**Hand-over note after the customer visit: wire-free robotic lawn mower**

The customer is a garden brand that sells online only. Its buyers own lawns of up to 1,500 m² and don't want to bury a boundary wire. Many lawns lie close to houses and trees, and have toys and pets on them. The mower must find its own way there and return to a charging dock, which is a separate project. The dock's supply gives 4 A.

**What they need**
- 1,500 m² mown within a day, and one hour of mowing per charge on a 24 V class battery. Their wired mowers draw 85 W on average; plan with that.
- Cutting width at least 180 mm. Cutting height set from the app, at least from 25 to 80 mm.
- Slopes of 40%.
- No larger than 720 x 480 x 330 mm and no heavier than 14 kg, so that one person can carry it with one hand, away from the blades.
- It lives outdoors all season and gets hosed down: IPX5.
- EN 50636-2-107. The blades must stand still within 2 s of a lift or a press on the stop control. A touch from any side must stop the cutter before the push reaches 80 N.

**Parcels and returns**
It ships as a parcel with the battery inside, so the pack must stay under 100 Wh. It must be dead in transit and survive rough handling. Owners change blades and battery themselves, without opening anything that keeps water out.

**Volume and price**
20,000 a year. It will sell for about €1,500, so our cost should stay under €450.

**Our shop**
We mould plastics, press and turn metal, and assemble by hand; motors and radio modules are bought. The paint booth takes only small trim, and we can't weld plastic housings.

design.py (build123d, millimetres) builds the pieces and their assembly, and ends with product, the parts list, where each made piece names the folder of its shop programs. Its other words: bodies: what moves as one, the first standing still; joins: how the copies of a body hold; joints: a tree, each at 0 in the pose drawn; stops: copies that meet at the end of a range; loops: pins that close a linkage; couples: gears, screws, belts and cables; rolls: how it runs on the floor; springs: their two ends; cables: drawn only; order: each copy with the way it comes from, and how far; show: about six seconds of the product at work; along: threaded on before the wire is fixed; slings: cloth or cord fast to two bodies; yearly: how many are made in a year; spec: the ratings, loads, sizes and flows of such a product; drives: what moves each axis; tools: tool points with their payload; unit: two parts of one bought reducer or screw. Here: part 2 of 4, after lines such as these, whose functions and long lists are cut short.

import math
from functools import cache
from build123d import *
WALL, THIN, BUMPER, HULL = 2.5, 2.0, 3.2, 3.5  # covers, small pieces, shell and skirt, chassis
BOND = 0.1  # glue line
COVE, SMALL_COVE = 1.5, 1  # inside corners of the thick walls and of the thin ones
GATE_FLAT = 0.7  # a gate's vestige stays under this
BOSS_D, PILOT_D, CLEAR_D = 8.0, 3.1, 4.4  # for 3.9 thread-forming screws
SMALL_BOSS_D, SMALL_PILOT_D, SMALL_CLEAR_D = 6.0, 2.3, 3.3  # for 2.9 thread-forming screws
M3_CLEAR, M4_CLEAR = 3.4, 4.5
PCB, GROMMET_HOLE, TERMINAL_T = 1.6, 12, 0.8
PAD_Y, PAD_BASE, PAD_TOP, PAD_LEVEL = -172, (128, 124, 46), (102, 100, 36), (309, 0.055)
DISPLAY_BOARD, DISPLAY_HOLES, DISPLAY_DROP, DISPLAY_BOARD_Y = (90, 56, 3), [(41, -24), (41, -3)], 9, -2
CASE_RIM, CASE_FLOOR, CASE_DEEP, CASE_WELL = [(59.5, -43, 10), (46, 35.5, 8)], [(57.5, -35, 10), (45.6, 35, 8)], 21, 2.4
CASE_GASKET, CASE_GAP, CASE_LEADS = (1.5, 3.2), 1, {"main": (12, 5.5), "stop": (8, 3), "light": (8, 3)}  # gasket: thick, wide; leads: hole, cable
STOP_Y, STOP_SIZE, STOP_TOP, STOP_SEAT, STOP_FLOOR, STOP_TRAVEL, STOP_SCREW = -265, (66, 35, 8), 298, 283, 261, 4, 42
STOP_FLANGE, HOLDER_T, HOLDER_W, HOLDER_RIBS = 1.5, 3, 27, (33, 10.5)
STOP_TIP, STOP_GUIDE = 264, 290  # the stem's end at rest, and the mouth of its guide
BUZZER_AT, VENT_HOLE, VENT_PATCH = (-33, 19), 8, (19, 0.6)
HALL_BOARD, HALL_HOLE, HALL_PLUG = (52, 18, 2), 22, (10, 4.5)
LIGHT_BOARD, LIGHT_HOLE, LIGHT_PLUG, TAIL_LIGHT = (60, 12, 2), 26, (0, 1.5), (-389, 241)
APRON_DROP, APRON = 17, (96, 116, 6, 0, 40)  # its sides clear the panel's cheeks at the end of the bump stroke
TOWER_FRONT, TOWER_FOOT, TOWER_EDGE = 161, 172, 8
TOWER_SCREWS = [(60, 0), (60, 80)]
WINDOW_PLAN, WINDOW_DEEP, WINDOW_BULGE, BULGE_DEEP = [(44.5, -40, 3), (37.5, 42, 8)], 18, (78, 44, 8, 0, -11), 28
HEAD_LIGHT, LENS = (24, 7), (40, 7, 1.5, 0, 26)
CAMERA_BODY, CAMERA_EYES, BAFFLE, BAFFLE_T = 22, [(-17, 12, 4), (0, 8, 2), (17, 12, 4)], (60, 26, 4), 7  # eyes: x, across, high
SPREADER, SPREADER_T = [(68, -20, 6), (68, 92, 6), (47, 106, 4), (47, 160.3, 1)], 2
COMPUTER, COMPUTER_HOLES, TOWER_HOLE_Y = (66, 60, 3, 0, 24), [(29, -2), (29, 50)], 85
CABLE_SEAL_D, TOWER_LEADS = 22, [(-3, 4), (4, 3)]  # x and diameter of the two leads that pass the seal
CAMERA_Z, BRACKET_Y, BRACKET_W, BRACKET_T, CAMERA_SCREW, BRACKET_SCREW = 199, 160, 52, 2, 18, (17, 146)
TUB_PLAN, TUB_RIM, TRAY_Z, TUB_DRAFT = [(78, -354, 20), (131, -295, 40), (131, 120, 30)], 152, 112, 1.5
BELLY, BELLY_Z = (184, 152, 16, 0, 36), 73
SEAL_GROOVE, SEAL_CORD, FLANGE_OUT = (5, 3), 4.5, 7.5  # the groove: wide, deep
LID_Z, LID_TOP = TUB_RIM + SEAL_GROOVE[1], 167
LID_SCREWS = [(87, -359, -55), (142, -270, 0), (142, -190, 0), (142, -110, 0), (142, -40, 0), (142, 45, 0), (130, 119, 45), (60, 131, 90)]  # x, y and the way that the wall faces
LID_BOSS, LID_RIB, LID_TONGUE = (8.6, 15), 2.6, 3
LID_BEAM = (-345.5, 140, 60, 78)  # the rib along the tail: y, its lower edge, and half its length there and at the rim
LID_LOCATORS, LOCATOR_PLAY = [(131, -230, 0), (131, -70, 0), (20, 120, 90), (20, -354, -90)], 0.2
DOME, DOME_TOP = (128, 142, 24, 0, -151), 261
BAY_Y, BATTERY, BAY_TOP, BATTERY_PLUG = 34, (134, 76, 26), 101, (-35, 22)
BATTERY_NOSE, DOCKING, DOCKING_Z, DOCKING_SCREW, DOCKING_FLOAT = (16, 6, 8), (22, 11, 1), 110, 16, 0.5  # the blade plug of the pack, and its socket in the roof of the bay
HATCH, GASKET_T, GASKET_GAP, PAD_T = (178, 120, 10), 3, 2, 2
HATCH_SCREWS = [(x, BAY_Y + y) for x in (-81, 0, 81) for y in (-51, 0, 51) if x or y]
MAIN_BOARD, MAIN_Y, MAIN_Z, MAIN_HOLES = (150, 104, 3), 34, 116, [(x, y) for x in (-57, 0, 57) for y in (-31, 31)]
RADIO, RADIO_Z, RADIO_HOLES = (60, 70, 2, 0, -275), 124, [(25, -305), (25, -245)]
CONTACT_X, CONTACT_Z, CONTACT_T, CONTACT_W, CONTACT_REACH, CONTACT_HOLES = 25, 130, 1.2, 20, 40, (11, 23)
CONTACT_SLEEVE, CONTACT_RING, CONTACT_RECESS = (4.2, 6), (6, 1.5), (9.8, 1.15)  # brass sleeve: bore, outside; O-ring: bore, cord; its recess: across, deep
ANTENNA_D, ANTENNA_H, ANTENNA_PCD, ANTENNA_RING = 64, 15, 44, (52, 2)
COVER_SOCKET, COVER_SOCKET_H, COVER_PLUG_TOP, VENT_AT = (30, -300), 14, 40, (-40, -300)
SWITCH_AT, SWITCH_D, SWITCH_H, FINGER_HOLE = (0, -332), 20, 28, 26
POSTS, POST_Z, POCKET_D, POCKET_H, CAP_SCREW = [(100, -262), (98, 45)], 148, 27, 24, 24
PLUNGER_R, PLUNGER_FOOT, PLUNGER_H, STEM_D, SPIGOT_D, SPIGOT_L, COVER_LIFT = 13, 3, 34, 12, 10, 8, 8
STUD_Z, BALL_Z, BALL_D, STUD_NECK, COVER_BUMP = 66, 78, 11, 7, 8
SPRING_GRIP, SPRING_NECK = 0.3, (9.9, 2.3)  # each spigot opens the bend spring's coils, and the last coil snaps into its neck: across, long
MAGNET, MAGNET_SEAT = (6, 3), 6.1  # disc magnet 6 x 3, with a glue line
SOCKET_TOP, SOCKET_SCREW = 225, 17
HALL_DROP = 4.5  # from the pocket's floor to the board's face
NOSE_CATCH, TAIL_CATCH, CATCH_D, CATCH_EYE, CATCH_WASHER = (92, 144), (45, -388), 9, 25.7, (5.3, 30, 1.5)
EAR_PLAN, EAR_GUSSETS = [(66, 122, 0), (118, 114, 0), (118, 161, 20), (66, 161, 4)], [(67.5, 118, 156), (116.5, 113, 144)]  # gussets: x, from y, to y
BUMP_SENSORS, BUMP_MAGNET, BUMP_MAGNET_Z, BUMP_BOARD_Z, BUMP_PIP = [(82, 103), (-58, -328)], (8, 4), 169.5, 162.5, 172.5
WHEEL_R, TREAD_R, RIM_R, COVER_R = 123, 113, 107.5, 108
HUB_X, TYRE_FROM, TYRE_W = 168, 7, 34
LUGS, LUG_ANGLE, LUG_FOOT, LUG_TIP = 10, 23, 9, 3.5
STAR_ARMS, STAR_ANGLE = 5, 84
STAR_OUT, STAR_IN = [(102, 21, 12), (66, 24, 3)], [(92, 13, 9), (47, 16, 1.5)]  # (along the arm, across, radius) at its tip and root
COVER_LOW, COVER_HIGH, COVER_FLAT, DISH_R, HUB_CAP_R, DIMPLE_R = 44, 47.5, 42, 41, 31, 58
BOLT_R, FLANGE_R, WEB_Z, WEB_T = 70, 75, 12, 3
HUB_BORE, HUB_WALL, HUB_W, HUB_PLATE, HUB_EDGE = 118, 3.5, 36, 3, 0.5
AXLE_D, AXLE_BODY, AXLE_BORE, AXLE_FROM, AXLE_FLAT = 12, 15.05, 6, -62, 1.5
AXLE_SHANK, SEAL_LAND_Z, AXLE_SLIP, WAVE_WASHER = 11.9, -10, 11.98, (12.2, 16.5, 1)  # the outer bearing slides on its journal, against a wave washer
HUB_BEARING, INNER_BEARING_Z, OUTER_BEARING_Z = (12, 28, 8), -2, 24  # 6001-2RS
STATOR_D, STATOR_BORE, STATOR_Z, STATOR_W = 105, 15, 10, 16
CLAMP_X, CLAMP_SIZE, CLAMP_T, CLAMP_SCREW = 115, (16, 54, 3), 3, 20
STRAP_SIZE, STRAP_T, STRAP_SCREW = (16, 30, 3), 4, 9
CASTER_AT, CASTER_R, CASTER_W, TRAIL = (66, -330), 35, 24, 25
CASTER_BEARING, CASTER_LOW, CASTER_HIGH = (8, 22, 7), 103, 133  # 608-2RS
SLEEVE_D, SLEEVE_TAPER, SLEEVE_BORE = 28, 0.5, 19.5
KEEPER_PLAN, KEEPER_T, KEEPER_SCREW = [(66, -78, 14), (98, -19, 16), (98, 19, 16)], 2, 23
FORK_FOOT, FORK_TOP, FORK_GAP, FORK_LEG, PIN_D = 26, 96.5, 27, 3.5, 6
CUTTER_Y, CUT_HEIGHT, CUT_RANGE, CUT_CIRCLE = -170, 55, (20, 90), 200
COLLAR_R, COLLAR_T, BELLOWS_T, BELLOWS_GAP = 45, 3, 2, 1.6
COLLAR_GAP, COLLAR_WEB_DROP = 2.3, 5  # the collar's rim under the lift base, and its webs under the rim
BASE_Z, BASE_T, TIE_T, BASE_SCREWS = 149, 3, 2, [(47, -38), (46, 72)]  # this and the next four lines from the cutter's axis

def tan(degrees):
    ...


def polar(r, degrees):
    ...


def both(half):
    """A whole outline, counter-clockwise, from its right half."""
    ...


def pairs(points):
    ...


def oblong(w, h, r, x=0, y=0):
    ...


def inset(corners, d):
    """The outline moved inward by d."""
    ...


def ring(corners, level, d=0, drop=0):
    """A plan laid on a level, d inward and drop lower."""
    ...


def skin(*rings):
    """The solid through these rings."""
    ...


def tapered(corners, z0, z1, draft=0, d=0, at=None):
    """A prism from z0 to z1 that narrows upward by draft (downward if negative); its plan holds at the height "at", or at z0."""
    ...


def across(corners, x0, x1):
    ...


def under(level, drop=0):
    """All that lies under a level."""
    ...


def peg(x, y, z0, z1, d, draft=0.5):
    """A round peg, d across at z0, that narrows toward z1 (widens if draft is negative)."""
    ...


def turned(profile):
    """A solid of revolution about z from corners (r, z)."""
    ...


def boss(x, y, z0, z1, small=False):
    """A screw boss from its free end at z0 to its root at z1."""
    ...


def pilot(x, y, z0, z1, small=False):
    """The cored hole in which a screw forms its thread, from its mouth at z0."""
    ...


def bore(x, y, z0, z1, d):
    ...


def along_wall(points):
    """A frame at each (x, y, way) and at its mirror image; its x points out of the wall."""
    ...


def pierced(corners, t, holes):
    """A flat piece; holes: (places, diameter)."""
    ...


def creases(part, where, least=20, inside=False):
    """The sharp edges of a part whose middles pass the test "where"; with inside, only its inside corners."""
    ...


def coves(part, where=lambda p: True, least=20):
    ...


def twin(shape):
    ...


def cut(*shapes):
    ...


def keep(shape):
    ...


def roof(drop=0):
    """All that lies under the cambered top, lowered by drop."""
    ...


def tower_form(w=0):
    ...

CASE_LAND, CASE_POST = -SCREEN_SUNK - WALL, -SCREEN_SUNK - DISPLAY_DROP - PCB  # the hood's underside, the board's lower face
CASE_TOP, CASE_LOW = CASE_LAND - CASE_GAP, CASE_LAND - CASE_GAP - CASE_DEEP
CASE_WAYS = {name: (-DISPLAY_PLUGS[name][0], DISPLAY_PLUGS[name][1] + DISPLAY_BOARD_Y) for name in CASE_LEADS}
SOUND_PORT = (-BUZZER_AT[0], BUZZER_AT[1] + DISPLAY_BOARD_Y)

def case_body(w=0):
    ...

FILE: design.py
def make_display_case():
    """Shuts the display board in; the board's four screws draw it against its gasket. A membrane under the buzzer lets sound and air through."""
    with BuildPart() as case:
        add(case_body())
        cut(case_body(THIN))
        cut(*(bore(x, y, CASE_POST - 4, CASE_POST + 1, SMALL_CLEAR_D) for x, y in pairs(DISPLAY_HOLES)))
        cut(*(bore(*CASE_WAYS[name], CASE_LOW - 1, CASE_LOW + 3, hole) for name, (hole, cable) in CASE_LEADS.items()), bore(*SOUND_PORT, CASE_LOW - 1, CASE_LOW + 3, VENT_HOLE))
    return case.part


CASE_GASKET_PLANS = [inset(both(CASE_RIM), d) for d in (-0.2, CASE_GASKET[1] - 0.2)]


def make_display_gasket():
    with BuildPart() as gasket:
        add(tapered(CASE_GASKET_PLANS[0], 0, CASE_GASKET[0]))
        cut(tapered(CASE_GASKET_PLANS[1], -1, 3))
    return gasket.part


def potted(size, hole, high):
    """A sealed module on a flange, with two screw holes."""
    with BuildPart() as module:
        add([tapered(oblong(*size), 0, PCB), tapered(oblong(2 * hole - 9, size[1], 1), PCB, high)])
        cut(*(bore(x, 0, -1, 3, 3.2) for x in (hole, -hole)))
    return module.part


def bare_board(size, holes):
    with BuildPart() as board:
        with BuildSketch():
            RectangleRounded(*size)
            with Locations(holes):
                Circle(1.6, mode=Mode.SUBTRACT)
        extrude(amount=PCB)
    return board.part


def make_display_board():
    return bare_board(DISPLAY_BOARD, [(x, y - DISPLAY_BOARD_Y) for x, y in pairs(DISPLAY_HOLES)])


def make_hall_board():
    return bare_board(HALL_BOARD, pairs([(HALL_HOLE, 0)]))


def make_light_board():
    return bare_board(LIGHT_BOARD, pairs([(LIGHT_HOLE, 0)]))


def make_main_board():
    return bare_board(MAIN_BOARD, MAIN_HOLES)


# ---------------------------------------------------------------- stop key, about its middle
def stop_key_body():
    plan = oblong(*STOP_SIZE)
    with BuildPart() as body:
        add(tapered(plan, STOP_SEAT, STOP_TOP, 1.2))
        fillet(body.edges().group_by(Axis.Z)[-1], 3.5)
        add(tapered(plan, STOP_SEAT - STOP_FLANGE, STOP_SEAT, 1, -1.6))
    return body.part


def make_stop_key():
    plan = oblong(*STOP_SIZE)
    with BuildPart() as key:
        add(stop_key_body())
        cut(skin(ring(plan, STOP_SEAT - 2, THIN), ring(plan, STOP_TOP - 3.8, THIN + 0.3), ring(plan, STOP_TOP - THIN, THIN + 2)))
        add(peg(0, 0, STOP_TIP, STOP_TOP - 1, 9, -0.5))
        cut(bore(0, 0, STOP_FLOOR, STOP_TIP + MAGNET[1], MAGNET_SEAT), peg(0, 0, STOP_FLOOR, STOP_TOP - THIN, 5.2))
    return key.part


def make_stop_holder():
    """Ribbed bridge under the key: guides its stem, stops its rim, seats the spring and carries the potted sensor."""
    (end, side), top = HOLDER_RIBS, STOP_SEAT - STOP_FLANGE - STOP_TRAVEL
    with BuildPart() as holder:
        add(tapered(oblong(2 * STOP_SCREW + 9, HOLDER_W, 6), STOP_FLOOR - HOLDER_T, STOP_FLOOR, 1))
        add([skin(ring(oblong(2 * STOP_SCREW - 2, 2.2, 0, y=y), STOP_FLOOR), ring(oblong(2 * end, 1.6, 0, y=y), top)) for y in (side, -side)])
        add([tapered(oblong(2.4, 2 * side, 0, x), STOP_FLOOR, top, 1) for x in (end - 2.5, 2.5 - end)])
        fillet(coves(holder.part), SMALL_COVE)
        add([peg(0, 0, STOP_FLOOR, STOP_GUIDE, 13.8, 0.8), *(boss(x, 0, STOP_FLOOR - HALL_DROP, STOP_FLOOR - 1, True).fuse(peg(x, 0, STOP_FLOOR - 1, STOP_FLOOR + 6, SMALL_BOSS_D)) for x in (HALL_HOLE, -HALL_HOLE))])
        cut(peg(0, 0, STOP_TIP - STOP_TRAVEL, STOP_GUIDE + 0.5, 9.4, -0.5))
        cut(*(bore(x, 0, STOP_FLOOR - HOLDER_T - 1, STOP_FLOOR + 1, 4) for x in (-13, 0, 13)))  # drains
        cut(*(bore(x, 0, STOP_FLOOR - 4, STOP_FLOOR + 1, SMALL_CLEAR_D) for x in (STOP_SCREW, -STOP_SCREW)), *(pilot(x, 0, STOP_FLOOR - HALL_DROP, STOP_FLOOR + 4.5, True) for x in (HALL_HOLE, -HALL_HOLE)))
    return holder.part


# ================================================================ camera tower
SEAM_PLANE = Plane((0, TOWER_FRONT, 210), x_dir=(1, 0, 0), z_dir=(0, 1, -tan(1)))


@cache
def tower_body(w=0):
    with BuildPart() as body:
        add(tapered(oblong(*APRON), TOWER_FOOT - 11, 275, 1, w, TOWER_FOOT) & roof(APRON_DROP + 1.05 * w))
        if w:
            fillet(creases(body.part, lambda p: p.Z > TOWER_FOOT), COVE)
        add(tower_form(w))
        if not w:
            fillet(coves(body.part, lambda p: p.Z > TOWER_FOOT), COVE)
            add([tapered(oblong(22, 14, 6, x - math.copysign(4, x), y), TOWER_FOOT - 10, TOWER_FOOT + 3, 1) for x, y in pairs(TOWER_SCREWS)])
    return body.part


def make_tower():
    """Houses camera and vision computer; its apron reaches in under the centre panel."""
    with BuildPart() as tower:
        add(tower_body())
        cut(tower_body(WALL))
        cut(under(TOWER_FOOT))
        split(bisect_by=SEAM_PLANE, keep=Keep.BOTTOM)
        cut(*(bore(x, y, 165, 180, CLEAR_D) for x, y in pairs(TOWER_SCREWS)))
    return tower.part


WINDOW = SEAM_PLANE.location * Pos(0, 0, BOND) * Rot(0, 0, 180)


def window_body(w=0):
    with BuildPart() as body:
        add(skin(ring(both(WINDOW_PLAN), -w, w), ring(both(WINDOW_PLAN), WINDOW_DEEP - 2 - 0.4 * w, 1.5 + w), ring(both(WINDOW_PLAN), WINDOW_DEEP - w, 3.5 + 0.4 * w)))
        if w:
            fillet(creases(body.part, lambda p: p.Z > 0), SMALL_COVE)
        add(tapered(oblong(*WINDOW_BULGE), 12, BULGE_DEEP - w, 8, w, 13))
        if w:
            fillet(body.edges().group_by(Axis.Z)[-1], SMALL_COVE)
    return body.part


def make_tower_window():
    """Smoked cap that lets infrared through. The camera looks out of its bulge, the head light through the slot above; z points forward."""
    with BuildPart() as window:
        add(window_body())
        add(tapered(oblong(10, 1, 0, y=WINDOW_PLAN[0][1] + 0.5), 0, THIN, 0.6))  # land for the gate, on the underside
        fillet(coves(window.part, lambda p: p.Z > THIN + 1), SMALL_COVE)
        cut(window_body(THIN))
        add([boss(x, *HEAD_LIGHT, WINDOW_DEEP - 1, True) for x in (LIGHT_HOLE, -LIGHT_HOLE)])
        cut(*(pilot(x, *HEAD_LIGHT, WINDOW_DEEP - THIN, True) for x in (LIGHT_HOLE, -LIGHT_HOLE)))
        cut(tapered(oblong(*LENS), WINDOW_DEEP - THIN - 1, WINDOW_DEEP + 1, 1, -BOND, WINDOW_DEEP - THIN))
    return window.part


LENS_FLANGE, LENS_SEAT = (2, 1.2), WINDOW_DEEP - THIN - BOND  # flange: wide, thick


def make_light_lens():
    """Clear pane for the head light, bonded into the window from inside."""
    with BuildPart() as lens:
        add([tapered(oblong(*LENS), LENS_SEAT - LENS_FLANGE[1], LENS_SEAT, 1, -LENS_FLANGE[0]), tapered(oblong(*LENS), LENS_SEAT, WINDOW_DEEP, 1)])
    return lens.part


BAFFLE_HOLES = [([(x, 0)], d) for x, d, high in CAMERA_EYES]


def make_camera_baffle():
    """Black foam between camera and pane; it keeps the emitter's light and the head light's out of the lenses."""
    return pierced(oblong(*BAFFLE), BAFFLE_T, BAFFLE_HOLES)


SPREADER_HOLES = [(pairs(TOWER_SCREWS), CLEAR_D), (pairs([*COMPUTER_HOLES, BRACKET_SCREW]), M3_CLEAR), ([(0, TOWER_HOLE_Y)], CABLE_SEAL_D)]
BRACKET_HOLES = [*pairs([(CAMERA_SCREW, CAMERA_Z - TOWER_FOOT, M3_CLEAR)]), (0, CAMERA_Z - TOWER_FOOT, 9)]  # x, z, diameter
BRACKET = (22, CAMERA_Z - TOWER_FOOT + 8, BRACKET_W, BRACKET_T, 2)  # foot, leg, wide, thick, radius


def make_heat_spreader():
    return pierced(both(SPREADER), SPREADER_T, SPREADER_HOLES)


def bent_angle(foot, leg, wide, t, r):
    """Strip bent once: the foot lies on z = 0 toward -y, the leg stands with its outer face at y = 0."""
    with BuildPart() as angle:
        add(across([(-foot, 0, 0), (0, 0, r + t), (0, leg, 0), (-t, leg, 0), (-t, t, r), (-foot, t, 0)], -wide / 2, wide / 2))
    return angle.part


def make_camera_bracket():
    with BuildPart() as bracket:
        add(bent_angle(*BRACKET))
        cut(*(bore(x, y - BRACKET_Y, -1, 3, M3_CLEAR) for x, y in pairs([BRACKET_SCREW])))
        cut(*(Pos(x, 1, z) * Rot(90, 0, 0) * bore(0, 0, 0, 4, d) for x, z, d in BRACKET_HOLES))
    return bracket.part


def make_camera():
    """z points forward."""
    with BuildPart() as camera:
        add(tapered(oblong(58, 24, 4), 0, CAMERA_BODY))
        add([bore(x, 0, CAMERA_BODY, CAMERA_BODY + high, d) for x, d, high in CAMERA_EYES])
        cut(*(bore(x, 0, 0, 7, 3) for x in (CAMERA_SCREW, -CAMERA_SCREW)))
    return camera.part


def make_vision_computer():
    """Module on its own cooling plate."""
    with BuildPart() as module:
        add(tapered(oblong(*COMPUTER), 0, 7))
        add([tapered(oblong(48, 40, 1, 0, 20), 7, 12), tapered(oblong(18, 6, 0, -14, 49), 7, 12), tapered(oblong(18, 6, 0, 14, 49), 7, 12)])
        cut(*(bore(x, y, 0, 6, 3) for x, y in pairs(COMPUTER_HOLES)))
    return module.part


# ================================================================ chassis
def tub_ring(z0, z1, d, draft=0):
    return tapered(both(TUB_PLAN), z0, z1, draft, d)


FRONT_WALL = Pos(0, TUB_PLAN[-1][1] - (TUB_RIM - CONTACT_Z) * tan(TUB_DRAFT), CONTACT_Z) * Rot(-90 - TUB_DRAFT, 0, 0)  # z points forward
AXLE = Pos(HUB_X, 0, WHEEL_R) * Location(Plane.YZ)  # z points outward, y up
CLAMP_Z, STRAP_Z = WHEEL_R + AXLE_D / 2 - AXLE_FLAT, WHEEL_R - AXLE_D / 2 + AXLE_FLAT - STRAP_T
CLAMP_SCREWS, STRAP_SCREWS = (pairs([(CLAMP_X, y), (CLAMP_X, -y)]) for y in (CLAMP_SCREW, STRAP_SCREW))
KEEPER_SCREWS = pairs([(CASTER_AT[0] + d, CASTER_AT[1]) for d in (KEEPER_SCREW, -KEEPER_SCREW)])
CONTACT_SCREWS = pairs([(CONTACT_X + d, 0) for d in CONTACT_HOLES])
COLLAR_TOP = BASE_Z - COLLAR_GAP
LID_POINTS = pairs([(x, y) for x, y, way in LID_SCREWS])
DOCKING_AT = (BATTERY_PLUG[0], BAY_Y + BATTERY_PLUG[1])
DOCKING_SCREWS = [(DOCKING_AT[0] + d, DOCKING_AT[1]) for d in (DOCKING_SCREW, -DOCKING_SCREW)]


def cutter_points(points):
    return [(x, y + CUTTER_Y) for x, y in points]


@cache
def tub_form(w=0):
    with BuildPart() as body:
        add(tapered(both(TUB_PLAN), TRAY_Z + w, TUB_RIM + 2 * w, -TUB_DRAFT, w, TUB_RIM))
        add(tapered(oblong(*BELLY), BELLY_Z + w, TRAY_Z + 5, -TUB_DRAFT, w, TRAY_Z))
        fillet(body.edges().filter_by_position(Axis.Z, BELLY_Z, BELLY_Z + w + 0.1), COVE + HULL - w)
        cut(tapered(oblong(BATTERY[0] + 0.4, BATTERY[1] + 0.4, 4, y=BAY_Y), BELLY_Z - 1, BAY_TOP + w, 1, -w, BAY_TOP))
        cut(peg(0, CUTTER_Y, COLLAR_TOP + (0 if w else 1), TRAY_Z - 1, 2 * (COLLAR_R + w * COLLAR_T / HULL), -1))
        fillet(coves(body.part, lambda p: p.Z < TRAY_Z + w + 0.1), COVE + w)
        fillet(creases(body.part, lambda p: abs(p.Z - TRAY_Z - w) < 0.1), COVE + HULL - w)
        fillet(creases(body.part, lambda p: abs(p.Z - BELLY_Z - w) < 0.1), COVE if w else SMALL_COVE)  # the mouth of the bay leaves the gasket its seat
    return body.part


def axle_tubes(d, x0, x1, draft=0):
    return twin(AXLE * peg(0, 0, x0 - HUB_X, x1 - HUB_X, d, draft))


def axle_ways():
    """The axle passes the tube with play; its O-ring seals there."""
    r, inner = AXLE_SHANK / 2, TUB_PLAN[-1][0] - HULL - 3 - HUB_X
    return twin(AXLE * turned([(0, inner), (r + 0.11, inner), (r + 0.11, -20.6), (r + 0.7, -20), (r + 0.7, -18), (0, -18)]))


def contact_holes(length=6):
    """Each with the recess for its O-ring."""
    holes = [Pos(FRONT_WALL.position) * Rot(-90, 0, 0) * bore(x, 0, -4, length - 4, CONTACT_SLEEVE[1] + 0.2) for x, y in CONTACT_SCREWS]
    return [hole.fuse(FRONT_WALL * peg(x, 0, -CONTACT_RECESS[1], length - 5, CONTACT_RECESS[0], -3)) for hole, (x, y) in zip(holes, CONTACT_SCREWS)]


def caster_pockets():
    """Blind, and tapered like the sleeves that they take."""
    return [peg(x, y, CASTER_LOW, CASTER_HIGH, SLEEVE_D + 0.1, SLEEVE_TAPER).fuse(peg(x, y, CASTER_HIGH, CASTER_HIGH + 4, 23, 1)) for x, y in pairs([CASTER_AT])]


def tub_standing_bosses():
    """(x, y, top, foot, small) of each boss inside the tub."""
    floor = TRAY_Z + HULL
    return [*((x, y, BASE_Z, floor, False) for x, y in cutter_points(pairs(BASE_SCREWS))), *((x, y, RADIO_Z, floor, True) for x, y in pairs(RADIO_HOLES)),
            *((x, y + MAIN_Y, MAIN_Z, BAY_TOP + HULL, True) for x, y in MAIN_HOLES),
            *((x, y, CLAMP_Z, floor, False) for x, y in CLAMP_SCREWS), *((x, y, DOCKING_Z, BAY_TOP + 1.1, True) for x, y in DOCKING_SCREWS)]


def lid_boss():
    """About its screw, with x out of the wall: a tongue ties it to the flange, and a rib to the wall."""
    d, high = LID_BOSS
    tongue = tapered([(-8, -9, 0), (1, -d / 2 + 0.3, 0), (1, d / 2 - 0.3, 0), (-8, 9, 0)], LID_Z - LID_TONGUE, LID_Z, -1, 0, LID_Z)
    rib = Rot(0, 0, -90) * across([(-14, LID_Z - high - 12, 0), (-3, LID_Z - high + 0.5, 0), (-3, LID_Z - 1, 0), (-14, LID_Z - 1, 0)], -2, 2)
    return peg(0, 0, LID_Z, LID_Z - high, d, 1).fuse(tongue, rib & tapered(oblong(40, LID_RIB, 0), LID_Z - 30, LID_Z, -0.6, 0, LID_Z))


def nose_ear():
    """The right eye for the cover's catch, on two gussets."""
    gussets = [across([(root, LID_Z - 34, 0), (tip, LID_Z - HULL - 1, 0), (tip, LID_Z - 1, 0), (root, LID_Z - 1, 0)], x - 2, x + 2) & tapered(oblong(LID_RIB, 400, 0, x), LID_Z - 36, LID_Z, -0.6, 0, LID_Z)
               for x, root, tip in EAR_GUSSETS]
    return tapered(EAR_PLAN, LID_Z - HULL, LID_Z, -1, 0, LID_Z).fuse(*gussets) - peg(*NOSE_CATCH, LID_Z, LID_Z - HULL - 1, CATCH_EYE, -1)


def collar_web(x, y):
    """Ties a boss of the lift base to the collar, so that the floor doesn't give way under the bellows' bead. x and y from the cutter's axis."""
    start, end = COLLAR_R + COLLAR_T / 2, math.hypot(x, y)
    web = tapered(oblong(end - start, LID_RIB, 0, (start + end) / 2), TRAY_Z + HULL - 1, COLLAR_TOP - COLLAR_WEB_DROP, 0.6)
    return Pos(0, CUTTER_Y) * Rot(0, 0, math.degrees(math.atan2(y, x))) * web


def docking_way(d=0):
    return tapered(oblong(*DOCKING, *DOCKING_AT), BAY_TOP - 1, BAY_TOP + HULL, 1, -DOCKING_FLOAT - d, BAY_TOP + HULL)


def seal_groove():
    with BuildPart() as groove:
        add(tub_ring(TUB_RIM, LID_Z + 1, -SEAL_GROOVE[0], -1))
        cut(tub_ring(TUB_RIM - 1, LID_Z + 2, 0, 1))
        fillet(groove.edges().group_by(Axis.Z)[0], SMALL_COVE)
    return groove.part


def make_tub():
    """Sealed lower housing: tray, belly with the battery bay, collar for the cutter, caster pockets, axle tubes and the two ears at the nose."""
    floor, pocket = TRAY_Z + HULL, SLEEVE_D + 6.4
    with BuildPart() as tub:
        add(tub_form())
        add(tub_ring(TUB_RIM - WALL, LID_Z, -FLANGE_OUT, -1))
        fillet(coves(tub.part, lambda p: p.Z > COLLAR_TOP + 1.5), COVE)
        add([*(place * lid_boss() for place in along_wall(LID_SCREWS)), *twin(nose_ear())])
        add([*axle_tubes(18, 127, 148, 1), *(peg(x, y, TRAY_Z + 1, CASTER_LOW, pocket, 1) for x, y in pairs([CASTER_AT])), *(boss(x, y, CASTER_LOW, TRAY_Z + 1) for x, y in KEEPER_SCREWS)])
        cut(tub_form(HULL))
        cut(seal_groove())
        add([tapered(oblong(2, 190, 0, x, -165), floor - 1, floor + 9, 1) for x in (-72, 72)] + [tapered(oblong(144, 2, 0, 0, y), floor - 1, floor + 7, 1) for y in (-228, -62)])  # ribs
        fillet(coves(tub.part, lambda p: abs(p.X) < 75 and abs(p.Y - CUTTER_Y) < 115), SMALL_COVE)
        add([boss(x, y, top, foot - 1, small) for x, y, top, foot, small in tub_standing_bosses()])
        add([collar_web(x, y) for x, y in pairs(BASE_SCREWS)])
        add([peg(x, y, BELLY_Z + 15, BELLY_Z + 1, BOSS_D, -1) for x, y in HATCH_SCREWS] + [peg(x, y, floor - 1, floor + 2, 6, 1) for x, y in KEEPER_SCREWS])
        add([peg(x, y, floor - 1, CASTER_HIGH + 2.5, pocket, 1).fuse(peg(x, y, CASTER_HIGH, CASTER_HIGH + 6.5, SLEEVE_D, 1)) for x, y in pairs([CASTER_AT])])
        add([across([(y, floor - 1, 0), (y + 50, floor - 1, 0), (y + 50, floor + 1, 0), (y + 14, CASTER_HIGH, 0), (y, CASTER_HIGH, 0)], x - 2, x + 2) & tapered(oblong(2.4, 120, 0, x, y), floor - 1, CASTER_HIGH, 1)
             for x, y in pairs([CASTER_AT])])  # gussets
        cut(*axle_ways(), *caster_pockets())
        cut(*(tapered(oblong(*STRAP_SIZE, x), STRAP_Z, floor + 1, -1, -0.3) for x in (CLAMP_X, -CLAMP_X)), *(peg(x, y, STRAP_Z + 0.5, STRAP_Z - 0.6, 5, 1) for x, y in STRAP_SCREWS))
        cut(*(pilot(x, y, top, foot, small) for x, y, top, foot, small in tub_standing_bosses()))
        cut(*(pilot(x, y, LID_Z, LID_Z - 13) for x, y in LID_POINTS), *(pilot(x, y, BELLY_Z, BELLY_Z + 13) for x, y in HATCH_SCREWS), *(pilot(x, y, CASTER_LOW, floor - 0.5) for x, y in KEEPER_SCREWS))
        cut(*contact_holes(), docking_way(), peg(*SWITCH_AT, TRAY_Z, floor, SWITCH_D + 0.3, -1))
    return tub.part


def make_lid_seal():
    """Drawn round; the lid squeezes it by a third."""
    path = ring(both(TUB_PLAN), TUB_RIM + SEAL_CORD / 2, -SEAL_GROOVE[0] / 2)
    with BuildPart() as seal:
        with BuildSketch(Plane(path @ 0, z_dir=path % 0)):
            Circle(SEAL_CORD / 2)
        sweep(path=path)
    return seal.part


POCKET_TOP = POST_Z + POCKET_H
SPREADER_Z = TOWER_FOOT - SPREADER_T


@cache
def lid_form(w=0):
    with BuildPart() as body:
        add(tub_ring(LID_Z - w, LID_TOP - w, w, 3))
        fillet(body.edges().group_by(Axis.Z)[-1], COVE + HULL - w)
        add(tapered(oblong(*DOME), LID_TOP - 5, DOME_TOP - w, 1.5, w, DOME_TOP))
        fillet(body.edges().group_by(Axis.Z)[-1], 6 - w)
        fillet(coves(body.part), COVE + w)
    return body.part


def cap_screws():
    return [(x, y + dy) for x, y in pairs(POSTS) for dy in (CAP_SCREW, -CAP_SCREW)]


def hall_screws():
    return [(x + dx, y) for x, y in pairs(POSTS) for dx in (HALL_HOLE, -HALL_HOLE)]


def bump_screws():
    return [(x + dx, y) for x, y in BUMP_SENSORS for dx in (HALL_HOLE, -HALL_HOLE)]


def lid_locator():
    """A rib that leads the lid into the tub; about the wall's outer line, with x out of the wall."""
    face = -HULL - LOCATOR_PLAY
    corners = [(face - 7, LID_Z - 5, 0), (face - 1.5, LID_Z - 5, 0), (face, LID_Z - 2.5, 0), (face, LID_Z + 0.5, 0), (face + 1.5, LID_Z + 0.5, 0), (face + 1.5, LID_TOP - 2, 0), (face - 9, LID_TOP - 2, 0)]
    return Rot(0, 0, -90) * across(corners, -2, 2) & tapered(oblong(40, 2.2, 0), LID_Z - 6, LID_TOP, -0.6, 0, LID_TOP)


def lid_beam():
    """Keeps the seal squeezed along the tail, where the grip leaves no room for a screw."""
    y, low, foot, rim = LID_BEAM
    side = both([(foot, low, 0), (rim, LID_Z + 0.5, 0), (rim + 5, LID_Z + 0.5, 0), (rim + 5, LID_TOP - 3, 0)])
    return Pos(0, y) * (Rot(0, 0, -90) * across(side, -2, 2) & tapered(oblong(400, LID_RIB, 0), low - 1, LID_TOP, -0.6, 0, LID_TOP))


def sealed_mouth(x, y, top):
    """Recess for an O-ring 27 x 2."""
    return bore(x, y, top - 1.5, top + 1, 32)


def lid_feet():
    """(x, y, top) of the bosses for the post caps and the tower."""
    return [(x, y, POCKET_TOP) for x, y in cap_screws()] + [(x, y, SPREADER_Z) for x, y in pairs(TOWER_SCREWS)]

def make_lid():
    """Closes the tub; carries the dome over the cutter, four post pockets and the tower's feet."""
    mouths = [(x, y, POCKET_TOP) for x, y in pairs(POSTS)]
    with BuildPart() as lid:
        add(lid_form())
        add([tub_ring(LID_Z, LID_Z + WALL, -FLANGE_OUT, 1), *(peg(x, y, LID_Z, LID_Z + WALL, 11, 1) for x, y in LID_POINTS),
             *(place * tapered([(-8, -10, 0), (1, -5.2, 0), (1, 5.2, 0), (-8, 10, 0)], LID_Z, LID_Z + WALL, 1) for place in along_wall(LID_SCREWS))])
        cut(lid_form(HULL))
        add([peg(x, y, LID_TOP - 1, top, 36, 1) for x, y, top in mouths] + [peg(x, y, POST_Z - THIN, LID_TOP - 1, POCKET_D + 4, -1) for x, y in pairs(POSTS)])
        fillet(coves(lid.part, lambda p: p.Z > LID_Z + WALL - 0.1), COVE)
        add([peg(x, y, LID_TOP - 1, z1, BOSS_D + 0.3, 1) for x, y, top in lid_feet() for z1 in (top, top - 14)])
        add([boss(x, y, POST_Z - HALL_DROP, LID_TOP - 1, True) for x, y in hall_screws()])
        add([peg(x, y, LID_TOP - 1, z, SMALL_BOSS_D + 0.2, 1) for x, y in bump_screws() for z in (BUMP_BOARD_Z, BUMP_PIP)] + [place * lid_locator() for place in along_wall(LID_LOCATORS)])
        add(lid_beam())
        cut(*(pilot(x, y, BUMP_BOARD_Z, BUMP_PIP - 1.5, True) for x, y in bump_screws()))
        cut(*(peg(x, y, POST_Z, POCKET_TOP, POCKET_D - 0.4, -0.5) for x, y in pairs(POSTS)))
        cut(peg(0, TOWER_HOLE_Y, LID_TOP - SPREADER_T, LID_TOP - HULL - 1, CABLE_SEAL_D + 8, -30), bore(0, TOWER_HOLE_Y, LID_TOP - 4, LID_TOP + 1, CABLE_SEAL_D))
        cut(*(sealed_mouth(*mouth) for mouth in mouths))
        cut(*(pilot(x, y, top, top - 12) for x, y, top in lid_feet()), *(pilot(x, y, POST_Z - HALL_DROP, LID_TOP - HULL, True) for x, y in hall_screws()))
        cut(*(bore(x, y, LID_Z - 1, LID_Z + 4, CLEAR_D) for x, y in LID_POINTS))
        cut(bore(*COVER_SOCKET, LID_TOP - 4, LID_TOP + 1, 12.2), bore(*VENT_AT, LID_TOP - 4, LID_TOP + 1, VENT_HOLE))
        cut(Pos(0, PAD_Y, DOME_TOP - 1.5) * tube(ANTENNA_RING[0] - 0.6, ANTENNA_RING[0] + 5, 2))
        cut(bore(0, PAD_Y, DOME_TOP - 4, DOME_TOP + 1, 10), *(bore(x, y, DOME_TOP - 4, DOME_TOP + 1, M3_CLEAR) for x, y in antenna_screws()))
    return lid.part


def antenna_screws():
    return [(x, y + PAD_Y) for x, y in (polar(ANTENNA_PCD / 2, a) for a in (30, 150, 270))]


def make_antenna():
    with BuildPart() as antenna:
        add(turned([(0, 0), (ANTENNA_D / 2, 0), (ANTENNA_D / 2, 8), (ANTENNA_D / 2 - 7, ANTENNA_H), (0, ANTENNA_H)]))
        cut(*(bore(x, y - PAD_Y, 0, 6, 3) for x, y in antenna_screws()))
    return antenna.part


HATCH_TOP = BELLY_Z - GASKET_GAP


def make_battery_hatch():
    """Smooth and bevelled, so that it slides over the grass."""
    plan = oblong(*HATCH)
    with BuildPart() as hatch:
        add(skin(ring(plan, HATCH_TOP - HULL, 3), ring(plan, HATCH_TOP - 1.5, 0.05), ring(plan, HATCH_TOP)))
        add([peg(x, y - BAY_Y, HATCH_TOP, BELLY_Z, 9, 1) for x, y in HATCH_SCREWS])  # limit the gasket's squeeze
        add([tapered(oblong(2, BATTERY[1] - 4, 0, x), HATCH_TOP, BELLY_Z + 0.5, 1) for x in (-50, -17, 17, 50)])  # the battery's bed
        cut(*(bore(x, y - BAY_Y, HATCH_TOP - 5, BELLY_Z + 1, CLEAR_D) for x, y in HATCH_SCREWS))
    return hatch.part


GASKET_OUT, GASKET_IN = (150, 92, 8), (138, 80, 4)


def make_hatch_gasket():
    with BuildPart() as gasket:
        with BuildSketch():
            RectangleRounded(*GASKET_OUT)
            RectangleRounded(*GASKET_IN, mode=Mode.SUBTRACT)
        extrude(amount=GASKET_T)
    return gasket.part


BATTERY_PAD = (40, 50, 4)


def make_battery_pad():
    with BuildPart() as pad:
        with BuildSketch():
            RectangleRounded(*BATTERY_PAD)
        extrude(amount=PAD_T)
    return pad.part


def make_battery():
    """Six 21700 cells in a holder, with the protection board on top and a blade plug for plus, minus and thermistor."""
    length, wide, high = BATTERY
    with BuildPart() as pack:
        add(tapered(oblong(length, wide, 4), 0, high))
        cut(*(Pos(x, 0, 0) * across([(-26, -1, 0), (26, -1, 0), (26, 1.2, 0), (-26, 1.2, 0)], -1.5, 1.5) for x in (-38, -8, 8, 38)))
        add(tapered(oblong(*BATTERY_NOSE[:2], 1, *BATTERY_PLUG), high, high + BATTERY_NOSE[2]))
        chamfer(pack.edges().group_by(Axis.Z)[-1], 1)
    return pack.part


def make_battery_socket():
    """The pack plugs itself in as it is pushed home."""
    mouth, plan = BAY_TOP + 0.5, oblong(*BATTERY_NOSE[:2], 1)
    with BuildPart() as socket:
        add([tapered(oblong(*DOCKING), mouth, DOCKING_Z), tapered(oblong(2 * DOCKING_SCREW + 8, DOCKING[1], 3), DOCKING_Z, DOCKING_Z + THIN)])
        cut(skin(ring(plan, mouth, -1.5), ring(plan, mouth + 1.5, -0.1), ring(plan, mouth + BATTERY_NOSE[2] - 1, -0.1)))
        cut(*(bore(x, 0, DOCKING_Z - 1, DOCKING_Z + 3, 3.9) for x in (DOCKING_SCREW, -DOCKING_SCREW)))
    return socket.part


def make_main_switch():
    """Its flange lies on z = 0, the body above; the rocker is drawn as one with it"""
    r = SWITCH_D / 2
    with BuildPart() as switch:
        add(turned([(0, -2.5), (r + 1, -2.5), (r + 2, -1.5), (r + 2, 0), (r, 0), (r, 12), (r - 1, 13), (r - 1, SWITCH_H - 8), (0, SWITCH_H - 8)]))
        add(across([(-7, -2, 0), (-7, -6.5, 1), (0, -4, 0), (7, -3.2, 0), (7, -2, 0)], -5, 5))
        add([tapered(oblong(0.8, 6.3, 0, x), SWITCH_H - 8, SWITCH_H) for x in (4, -4)])
    return switch.part


def make_radio():
    with BuildPart() as radio:
        add(tapered(oblong(*RADIO), 0, PCB))
        add([tapered(oblong(38, 30, 1, 0, RADIO[4] + 14), PCB, 6), tapered(oblong(30, 22, 1, 0, RADIO[4] - 18), PCB, 5), tapered(oblong(6, 16, 0, -25, RADIO[4]), PCB, 7)])
        cut(*(bore(x, y, -1, 3, 3.2) for x, y in pairs(RADIO_HOLES)))
    return radio.part


CONTACT = (CONTACT_HOLES[1] + 8, CONTACT_REACH, CONTACT_W, CONTACT_T, 3.6)


def make_charging_contact():
    with BuildPart() as contact:
        add(bent_angle(*CONTACT))
        cut(*(bore(0, -dx, -1, 3, M4_CLEAR) for dx in CONTACT_HOLES))
    return contact.part


# ================================================================ cover posts, from the pocket's floor
def make_plunger():
    with BuildPart() as plunger:
        top, spigot, neck, barb = PLUNGER_H + SPIGOT_L, (SPIGOT_D + SPRING_GRIP) / 2, SPRING_NECK[0] / 2, PLUNGER_H + SPRING_NECK[1]
        add(turned([(MAGNET_SEAT / 2, 0), (PLUNGER_R, 0), (PLUNGER_R - 0.05, PLUNGER_FOOT), (STEM_D / 2 + 0.18, PLUNGER_FOOT), (STEM_D / 2 - 0.18, PLUNGER_H), (neck, PLUNGER_H), (neck, barb), (spigot, barb),
                    (spigot, top - 1.2), (spigot - 0.7, top), (0, top), (0, top - THIN), (2.25, top - THIN), (2.7, MAGNET[1]), (MAGNET_SEAT / 2, MAGNET[1])]))
        cut(tapered(oblong(20, 4, 0, y=PLUNGER_R - GATE_FLAT + 2), 0, PLUNGER_FOOT + 1, -1))  # flat for the gate
    return plunger.part


def make_post_cap():
    with BuildPart() as cap:
        add([peg(0, 0, POCKET_H, POCKET_H + 3, 36, 1), tapered(oblong(11, 2 * CAP_SCREW + 11, 5), POCKET_H, POCKET_H + 3, 1)])
        add([peg(0, 0, PLUNGER_FOOT + COVER_LIFT + 1, POCKET_H, 15.6, -0.5), peg(0, 0, POCKET_H + 3, POCKET_H + 8, 24, 0.5)])
        cut(peg(0, 0, PLUNGER_FOOT + COVER_LIFT - 1, POCKET_H + 3, STEM_D + 0.7, 0.5), peg(0, 0, POCKET_H + 3, POCKET_H + 9, 20.5, -1))
        fillet(coves(cap.part, lambda p: p.Z > POCKET_H + 1 and math.hypot(p.X, p.Y) < 13), SMALL_COVE)
        fillet(coves(cap.part, lambda p: p.Z < POCKET_H + 0.1 and math.hypot(p.X, p.Y) < 13), 0.3)  # inside the spring's last coil
        cut(*(bore(0, y, 20, 30, CLEAR_D) for y in (CAP_SCREW, -CAP_SCREW)))
    return cap.part


STUD_TOP = BALL_Z + BALL_D / 2 - GATE_FLAT
STUD_CORE = [(0, STUD_TOP - THIN), (1.1, STUD_TOP - THIN), (1.25, STUD_Z + 4), (2.5, STUD_Z + 1), (2.7, STUD_Z - SPIGOT_L)]


def make_ball_stud():
    """Parted along its axis; the flat on its pole takes the gate."""
    with BuildPart() as stud:
        foot, spigot, neck, barb = STUD_Z - SPIGOT_L, (SPIGOT_D + SPRING_GRIP) / 2, SPRING_NECK[0] / 2, STUD_Z - SPRING_NECK[1]
        add(turned([(0, foot), (spigot - 0.6, foot + 0.1), (spigot, foot + 0.8), (spigot, barb), (neck, barb), (neck, STUD_Z),
                    (7.1, STUD_Z), (10, STUD_Z + 0.2), (10, STUD_Z + 2.7), (STUD_NECK / 2 + 1, STUD_Z + 3), (STUD_NECK / 2, STUD_Z + 5), (STUD_NECK / 2, BALL_Z), (0, BALL_Z)]))
        with Locations((0, 0, BALL_Z)):
            Sphere(BALL_D / 2)
        with Locations(*[(0, 0, BALL_Z + dz) for dz in (-2.2, 2.2)]):  # coring grooves
            add(turned([(STUD_NECK / 2, -0.55), (7, -0.7), (7, 0.7), (STUD_NECK / 2, 0.55)]), mode=Mode.SUBTRACT)
        cut(turned([*STUD_CORE, (0, foot)]))
        split(bisect_by=Plane.XY.offset(STUD_TOP), keep=Keep.BOTTOM)
    return stud.part


def make_socket():
    """Snaps over the ball; about the ball's centre."""
    ear = SOCKET_TOP - POST_Z - BALL_Z
    with BuildPart() as socket:
        add([peg(0, 0, ear - 3, 3, BALL_D + 6, 4), tapered(oblong(2 * SOCKET_SCREW + 9, 12, 4), ear - 3, ear, 1)])
        with Locations((0, 0, 0.5)):
            Sphere(BALL_D / 2 + 2.3, arc_size1=0, align=None)
        Sphere(BALL_D / 2 + 0.1, mode=Mode.SUBTRACT)
        cut(turned([(0, ear - 3), (6.6, ear - 3), (BALL_D / 2 - 0.35, -2.2), (0, -2.2)]))
        cut(*(bore(x, 0, -6, 1, SMALL_CLEAR_D) for x in (SOCKET_SCREW, -SOCKET_SCREW)))
    return socket.part


def folded(r_in, r_out, z0, z1, folds, t):
    """The two faces (r, z) of a bellows' wall."""
    inner = [(r_out if k % 2 else r_in, z0 + (z1 - z0) * k / (2 * folds)) for k in range(2 * folds + 1)]
    return inner, [(r + t, z) for r, z in reversed(inner)]


POST_CUFFS = (11.4, 9.5)  # inner radii, stretched over the cap's collar and the stud's disc
POST_FOLDS = (POST_CUFFS[0], 17, POCKET_H + 8, STUD_Z - 1, 5, 1.8)


def make_post_bellows():
    with BuildPart() as bellows:
        (inner, outer), (low, top) = folded(*POST_FOLDS), POST_CUFFS
        add(turned([(low, POCKET_H + 3 + SMALL_COVE), *inner, (top, STUD_Z - 0.2), (top, STUD_Z + 3), (12, STUD_Z + 3), *outer, (13.2, POCKET_H + 3)]))
    return bellows.part


SPRINGS = {"lift": (1.1, 18.6, POCKET_H - PLUNGER_FOOT), "bend": (2.5, SPIGOT_D + 5, STUD_Z - PLUNGER_H), "stop": (1, 16.5, STOP_TOP - THIN - STOP_FLOOR)}  # wire, outside, fitted length


def coil(wire, outside, length):
    return turned([(outside / 2 - wire, 0), (outside / 2, 0), (outside / 2, length), (outside / 2 - wire, length)])


def make_lift_spring():
    return coil(*SPRINGS["lift"])


def make_bend_spring():
    return coil(*SPRINGS["bend"])


def make_stop_spring():
    return coil(*SPRINGS["stop"])


# ================================================================ drive wheels; z runs outward along the axle
WHEEL_BOLTS = [polar(BOLT_R, STAR_ANGLE + 72 * k) for k in range(STAR_ARMS)]
COVER_BOLTS = [polar(BOLT_R, STAR_ANGLE + 36 + 72 * k) for k in range(STAR_ARMS)]
TYRE_TO, TYRE_MID = TYRE_FROM + TYRE_W, TYRE_FROM + TYRE_W / 2
SEAT_R = (HUB_BEARING[1] - 0.02) / 2  # N7
INNER_SEAT, SEAL = INNER_BEARING_Z + HUB_BEARING[2], (12, 22, 5)
AXLE_TO = OUTER_BEARING_Z + HUB_BEARING[2] - 0.5
AXLE_GROOVE = (-26, 2, 9.7)  # for an O-ring 9.5 x 1.5: from, wide, root diameter
LEAD_HOLE_D, LEAD_HOLE_Z, LEAD_HOLE_TO, AXLE_BORE_TO, STATOR_KEY = 7, 10.5, 1, 12, 15
AXLE_SHOULDER = OUTER_BEARING_Z - WAVE_WASHER[2]
WHEEL_LEADS = [(1.2, 2.8), (-1.6, 1.8)]  # phases and Hall signals: place in the axle's bore, diameter


def make_axle():
    r, body, shank, slip, (g0, g, root) = AXLE_D / 2, AXLE_BODY / 2, AXLE_SHANK / 2, AXLE_SLIP / 2, AXLE_GROOVE
    with BuildPart() as axle:
        add(turned([(0, AXLE_TO), (slip - 0.5, AXLE_TO), (slip, AXLE_TO - 0.5), (slip, AXLE_SHOULDER), (body - 0.3, AXLE_SHOULDER), (body, AXLE_SHOULDER - 0.3), (body, INNER_SEAT + 0.3), (body - 0.3, INNER_SEAT), (r, INNER_SEAT),
                    (r, SEAL_LAND_Z), (shank, SEAL_LAND_Z - 1), (shank, g0 + g), (root / 2, g0 + g), (root / 2, g0), (shank, g0), (shank, AXLE_FROM + 0.5), (shank - 0.5, AXLE_FROM),
                    (AXLE_BORE / 2 + 0.8, AXLE_FROM), (AXLE_BORE / 2, AXLE_FROM + 0.8), (AXLE_BORE / 2, AXLE_BORE_TO), (0, AXLE_BORE_TO + AXLE_BORE / 2 * tan(20))][::-1]))
        flat = CLAMP_X - HUB_X
        with Locations((0, r - AXLE_FLAT, flat)):
            Box(20, 5, CLAMP_SIZE[0] + 0.2, align=(Align.CENTER, Align.MIN, Align.CENTER), mode=Mode.SUBTRACT)
        with Locations((0, AXLE_FLAT - r, flat + STRAP_SIZE[0] / 2 + 0.5)):  # runs out, so that the axle slides in over the strap
            Box(20, 5, 20, align=(Align.CENTER, Align.MAX, Align.MAX), mode=Mode.SUBTRACT)
        with Locations((0, body - 1, STATOR_KEY)):
            Box(20, 5, 12, align=(Align.CENTER, Align.MIN, Align.MIN), mode=Mode.SUBTRACT)
        cut(Pos(0, 0, LEAD_HOLE_Z) * Rot(-90, 0, 0) * turned([(0, LEAD_HOLE_TO - LEAD_HOLE_D / 2 * tan(20)), (LEAD_HOLE_D / 2, LEAD_HOLE_TO), (LEAD_HOLE_D / 2, 9), (0, 9)]))
    return axle.part


CLAMP_HOLES = [([(0, y), (0, -y)], d) for y, d in ((CLAMP_SCREW, CLEAR_D), (STRAP_SCREW, M4_CLEAR))]
STRAP_HOLES = [(0, STRAP_SCREW), (0, -STRAP_SCREW)]


def make_axle_clamp():
    """With the strap it grips both flats, and hands the motor's torque on to the tub."""
    return pierced(oblong(*CLAMP_SIZE), CLAMP_T, CLAMP_HOLES)


def make_axle_strap():
    return pierced(oblong(*STRAP_SIZE), STRAP_T, [(STRAP_HOLES, 4)])


def make_stator():
    """24 wound teeth on a pressed spider with a D-bore."""
    with BuildPart() as stator:
        add(turned([(STATOR_BORE / 2, STATOR_KEY), (31, STATOR_KEY), (31, STATOR_Z), (36, STATOR_Z), (36, STATOR_Z + STATOR_W), (31, STATOR_Z + STATOR_W), (31, 18), (12, 18), (12, 22), (STATOR_BORE / 2, 22)]))
        add(turned([(50, STATOR_Z), (STATOR_D / 2, STATOR_Z), (STATOR_D / 2, STATOR_Z + STATOR_W), (50, STATOR_Z + STATOR_W)]))
        with PolarLocations(43, 24):
            with Locations((0, 0, STATOR_Z + STATOR_W / 2)):
                Box(14.6, 8.4, STATOR_W + 6)
        with Locations((0, AXLE_BODY / 2 - 0.97, STATOR_KEY)):
            Box(10, 2, 7, align=(Align.CENTER, Align.MIN, Align.MIN))
    return stator.part


def make_magnet_ring():
    with BuildPart() as rotor:
        add(turned([(55.7, STATOR_Z - 1), (HUB_BORE / 2 - 0.03, STATOR_Z - 1), (HUB_BORE / 2 - 0.03, STATOR_Z + STATOR_W + 1), (55.7, STATOR_Z + STATOR_W + 1)]))
        with PolarLocations(STATOR_D / 2 + 2.1, 28):
            with Locations((0, 0, STATOR_Z + STATOR_W / 2)):
                Box(3, 10, STATOR_W)
    return rotor.part


HUB_BORE_TO, HUB_SEAT_TO = STATOR_Z + STATOR_W + 1, OUTER_BEARING_Z + HUB_BEARING[2]


def hub_shell_casting(stock=0):
    """stock: what the casting carries on its flange, bore and bearing seat."""
    r, out, top, face, lean = HUB_BORE / 2, HUB_BORE / 2 + HUB_WALL, HUB_W - HUB_PLATE, HUB_PLATE - stock, stock / 2
    with BuildPart() as shell:
        add(turned([(0, top + 0.5), (SEAT_R - 2.1, top + 0.5), (SEAT_R - 2, HUB_SEAT_TO - stock), (SEAT_R - stock - lean, HUB_SEAT_TO - stock), (SEAT_R - stock + lean, OUTER_BEARING_Z + 0.5), (SEAT_R + 0.5 - stock, OUTER_BEARING_Z),
                    (SEAT_R + 3, OUTER_BEARING_Z), (SEAT_R + 3.5, top - 1), (SEAT_R + 4.5, top), (r - 2.9, top), (r - 1.7, top - 1.2), (r - 1.4, HUB_BORE_TO - stock), (r - stock - 2 * lean, HUB_BORE_TO - stock), (r - stock + lean, face + 0.5),
                    (r + 0.5 - stock, face), (FLANGE_R + stock + lean, face), (FLANGE_R + stock, HUB_PLATE + 3.5), (out + 1, HUB_PLATE + 3.5), (out, HUB_PLATE + 4.5), (out - 0.8, HUB_W - 2), (out - 2.8, HUB_W), (0, HUB_W)]))
        add([peg(x, y, HUB_PLATE + 3, WEB_Z, 9, 3) for x, y in WHEEL_BOLTS + COVER_BOLTS])
    return shell.part


def make_hub_shell():
    with BuildPart() as shell:
        add(hub_shell_casting())
        cut(*(bore(x, y, 0, 14, 4) for x, y in COVER_BOLTS), *(bore(x, y, 0, 14, M4_CLEAR) for x, y in WHEEL_BOLTS))
    return shell.part


HUB_SEAL_Z, HUB_GROOVE, HUB_SPIGOT = -9, (63, 2, 1.1), HUB_BORE - 0.06  # O-ring 126.5 x 1.5 in the cover's face: from radius, wide, deep


def hub_cover_casting(stock=0):
    """stock: what the casting carries on its rim, face, spigot, bearing seat and seal bore."""
    r, (g0, g, deep), face, lean, seal = HUB_SPIGOT / 2 + stock, HUB_GROOVE, HUB_PLATE + stock, stock / 2, SEAL[1] / 2 - stock
    with BuildPart() as cover:
        add(turned([(SEAL[1] / 2 + 0.5, HUB_SEAL_Z), (SEAT_R + 1, HUB_SEAL_Z), (SEAT_R + 3, -1), (SEAT_R + 4, 0), (FLANGE_R - HUB_EDGE, 0), (FLANGE_R + stock, HUB_EDGE + stock),
                    (FLANGE_R + stock + lean, face), (g0 + g + 0.05, face), (g0 + g, HUB_PLATE - deep), (g0, HUB_PLATE - deep),
                    (g0 - 0.05, face), (r, face), (r - lean, INNER_SEAT - 0.5), (r - 0.5 - lean, INNER_SEAT), (HUB_BORE / 2 - 2.5, INNER_SEAT), (HUB_BORE / 2 - 3, HUB_PLATE), (SEAT_R + 3.5, HUB_PLATE), (SEAT_R + 3, INNER_SEAT),
                    (SEAT_R + 0.5 - stock, INNER_SEAT), (SEAT_R - stock + lean, INNER_SEAT - 0.5), (SEAT_R - stock - lean, INNER_BEARING_Z + stock), (seal + lean, INNER_BEARING_Z + stock), (seal - lean, HUB_SEAL_Z + 0.5 + stock + lean)]))
    return cover.part


def make_hub_cover():
    with BuildPart() as cover:
        add(hub_cover_casting())
        cut(*(bore(x, y, -1, 4, M4_CLEAR) for x, y in COVER_BOLTS + WHEEL_BOLTS))
    return cover.part


def make_rim():
    web = WEB_Z + WEB_T
    with BuildPart() as rim:
        add(turned([(HUB_BORE / 2 + HUB_WALL + 0.2, WEB_Z), (RIM_R - 3.2, WEB_Z), (RIM_R - 3, TYRE_FROM), (RIM_R - 0.3, TYRE_FROM), (RIM_R, TYRE_MID), (RIM_R - 0.3, TYRE_TO), (RIM_R - 2.7, TYRE_TO), (RIM_R - 3.2, web),
                    (HUB_BORE / 2 + HUB_WALL + 0.3, web)]))
        with PolarLocations(0, 2 * STAR_ARMS, STAR_ANGLE + 18):
            add(skin(ring(oblong(41, 2.2, 0, 85), web - 1), ring(oblong(14, 1.6, 0, 98.6), TYRE_TO - 6)))
        cut(*(bore(x, y, 10, 17, M4_CLEAR) for x, y in WHEEL_BOLTS))
    return rim.part


def lug(z0, z1):
    """One lug, from the tyre's middle toward an edge."""
    shape = lambda d: [(TREAD_R - 2, -LUG_FOOT / 2 + d, 0), (WHEEL_R - d, -LUG_TIP / 2 + d, 0), (WHEEL_R - d, LUG_TIP / 2 - d, 0), (TREAD_R - 2, LUG_FOOT / 2 - d, 0)]
    return skin(ring(shape(0), z0), ring(shape(0.3), z1))


def make_tyre():
    with BuildPart() as tyre:
        add(turned([(RIM_R - 0.3, TYRE_FROM), (TREAD_R - 2, TYRE_FROM), (TREAD_R - 0.4, TYRE_FROM + 2), (TREAD_R, TYRE_MID), (TREAD_R - 0.4, TYRE_TO - 2), (TREAD_R - 2, TYRE_TO), (RIM_R - 0.3, TYRE_TO), (RIM_R, TYRE_MID)]))
        with PolarLocations(0, LUGS):
            add(lug(TYRE_MID, TYRE_TO - 2.5))
        with PolarLocations(0, LUGS, 180 / LUGS):
            add(lug(TYRE_MID, TYRE_FROM + 2.5))
    return tyre.part


def cover_face(drop=0, r=COVER_R + 2):
    """All that lies behind the wheel cover's shallow cone."""
    edge = COVER_HIGH - (COVER_HIGH - COVER_LOW) * (r - COVER_FLAT) / (COVER_R - COVER_FLAT)
    return turned([(0, 5), (r, 5), (r, edge - drop), (COVER_FLAT, COVER_HIGH - drop), (0, COVER_HIGH - drop)])


def star_plan(arm):
    (tip, tip_w, tip_r), (root, root_w, root_r) = arm
    corners = [(root, -root_w, root_r), (tip, -tip_w, tip_r), (tip, tip_w, tip_r), (root, root_w, root_r)]
    return [(*polar(math.hypot(u, v), 72 * k + math.degrees(math.atan2(v, u))), r) for k in range(STAR_ARMS) for u, v, r in corners]


def wheel_cover_body(w=0):
    with BuildPart() as body:
        add(Rot(0, 0, STAR_ANGLE) * cover_face(w))
        keep(Rot(0, 0, STAR_ANGLE) * turned([(0, 4), (COVER_R + 0.8 - 1.6 * w, 4), (COVER_R - 1.6 * w, COVER_LOW - 1.2), (COVER_R - 6 - 1.6 * w, COVER_LOW + 6), (0, COVER_LOW + 6)]))
        cut(Rot(0, 0, STAR_ANGLE) * turned([(0, COVER_HIGH - 1 - w), (HUB_CAP_R - 0.5 * w, COVER_HIGH - 1 - w), (HUB_CAP_R + 2.5 - 0.5 * w, COVER_HIGH - 3 - w),
                                            (DISH_R - 5 + 0.5 * w, COVER_HIGH - 3 - w), (DISH_R + 0.5 * w + 1, COVER_HIGH + 1.5 - w), (0, COVER_HIGH + 1.5 - w)]))
        with PolarLocations(0, STAR_ARMS, STAR_ANGLE):
            cut(skin(ring(oblong(37, 15, 6, 69), COVER_LOW - 1.5 - w, -0.6 * w), ring(oblong(46, 25, 10, 68), COVER_HIGH + 1, -1.3 * w)))
        with PolarLocations(DIMPLE_R, STAR_ARMS, STAR_ANGLE):
            cut(peg(0, 0, COVER_LOW - 3.5 - w, COVER_LOW - 1 - w, 6 + 1.4 * w, -12))
    return body.part


def chevrons():
    """Three nested ribs between each two arms of the star."""
    bend = lambda r, foot, half: [(r, -foot, 1), (103, -half, 0), (103, 3 - half, 0), (r + 3, 1.5 - foot, 1), (r + 3, foot - 1.5, 1), (103, half - 3, 0), (103, half, 0), (r, foot, 1)]
    ribs = [tapered(bend(*sizes), 40, 49, 2, 0, 46) for sizes in ((74, 11, 31), (83, 7, 21), (92, 3.5, 11))]
    return Compound([Rot(0, 0, STAR_ANGLE + 36 + 72 * k) * rib for rib in ribs for k in range(STAR_ARMS)]) & Rot(0, 0, STAR_ANGLE) * cover_face(-1.2, 101)


def wheel_cover_outside():
    with BuildPart() as body:
        add(wheel_cover_body())
        add(chevrons())
    return body.part


def make_wheel_cover():
    with BuildPart() as cover:
        add(wheel_cover_outside())
        cut(wheel_cover_body(THIN))
        cut(Rot(0, 0, STAR_ANGLE) * turned([(100, 3), (115, 3), (115, TYRE_TO + 0.1), (100, TYRE_TO + 0.1)]))
        under_face = lambda p: cover_face(THIN - 0.1).is_inside(p) and p.Z > COVER_LOW - 2
        fillet(coves(cover.part, lambda p: math.hypot(p.X, p.Y) < DISH_R + 1 or under_face(p)), SMALL_COVE)  # dish, pockets and rim
        add([boss(x, y, WEB_Z + WEB_T, COVER_LOW - 2.5) for x, y in WHEEL_BOLTS])
        cut(*(pilot(x, y, WEB_Z + WEB_T, COVER_LOW - 3.5) for x, y in WHEEL_BOLTS))
    return cover.part


def make_wheel_star():
    with BuildPart() as star:
        add(tapered(star_plan(STAR_OUT), 40, 52, 2, 0, 46))
        cut(tapered(star_plan(STAR_IN), 39, 53, -8, 0, 46))
        keep(cover_face(-BOND - THIN))
        cut(cover_face(-BOND, COVER_R))
    return star.part


# ================================================================ casters, about the swivel
FORK_OUT = FORK_GAP / 2 + FORK_LEG
FORK_SIDE = [(-15, 20, 0), (40, 20, 0), (36, 52, 30), (17, FORK_TOP, 6), (-13, FORK_TOP, 6)]
PIN_AXIS = Pos(0, TRAIL, CASTER_R) * Location(Plane.YZ)
STEM_FOOT, STEM_TOP, STEM_GROOVE, STEM_SEAT = 80, CASTER_HIGH + 3, 7, 7.94  # the seat is drilled 5/16 inch


def fork_body():
    with BuildPart() as body:
        add(across(FORK_SIDE, -25, 25))
        keep(tapered(oblong(2 * FORK_OUT, 100, 0), 19, 100, 0.6, 0, CASTER_R))
    return body.part
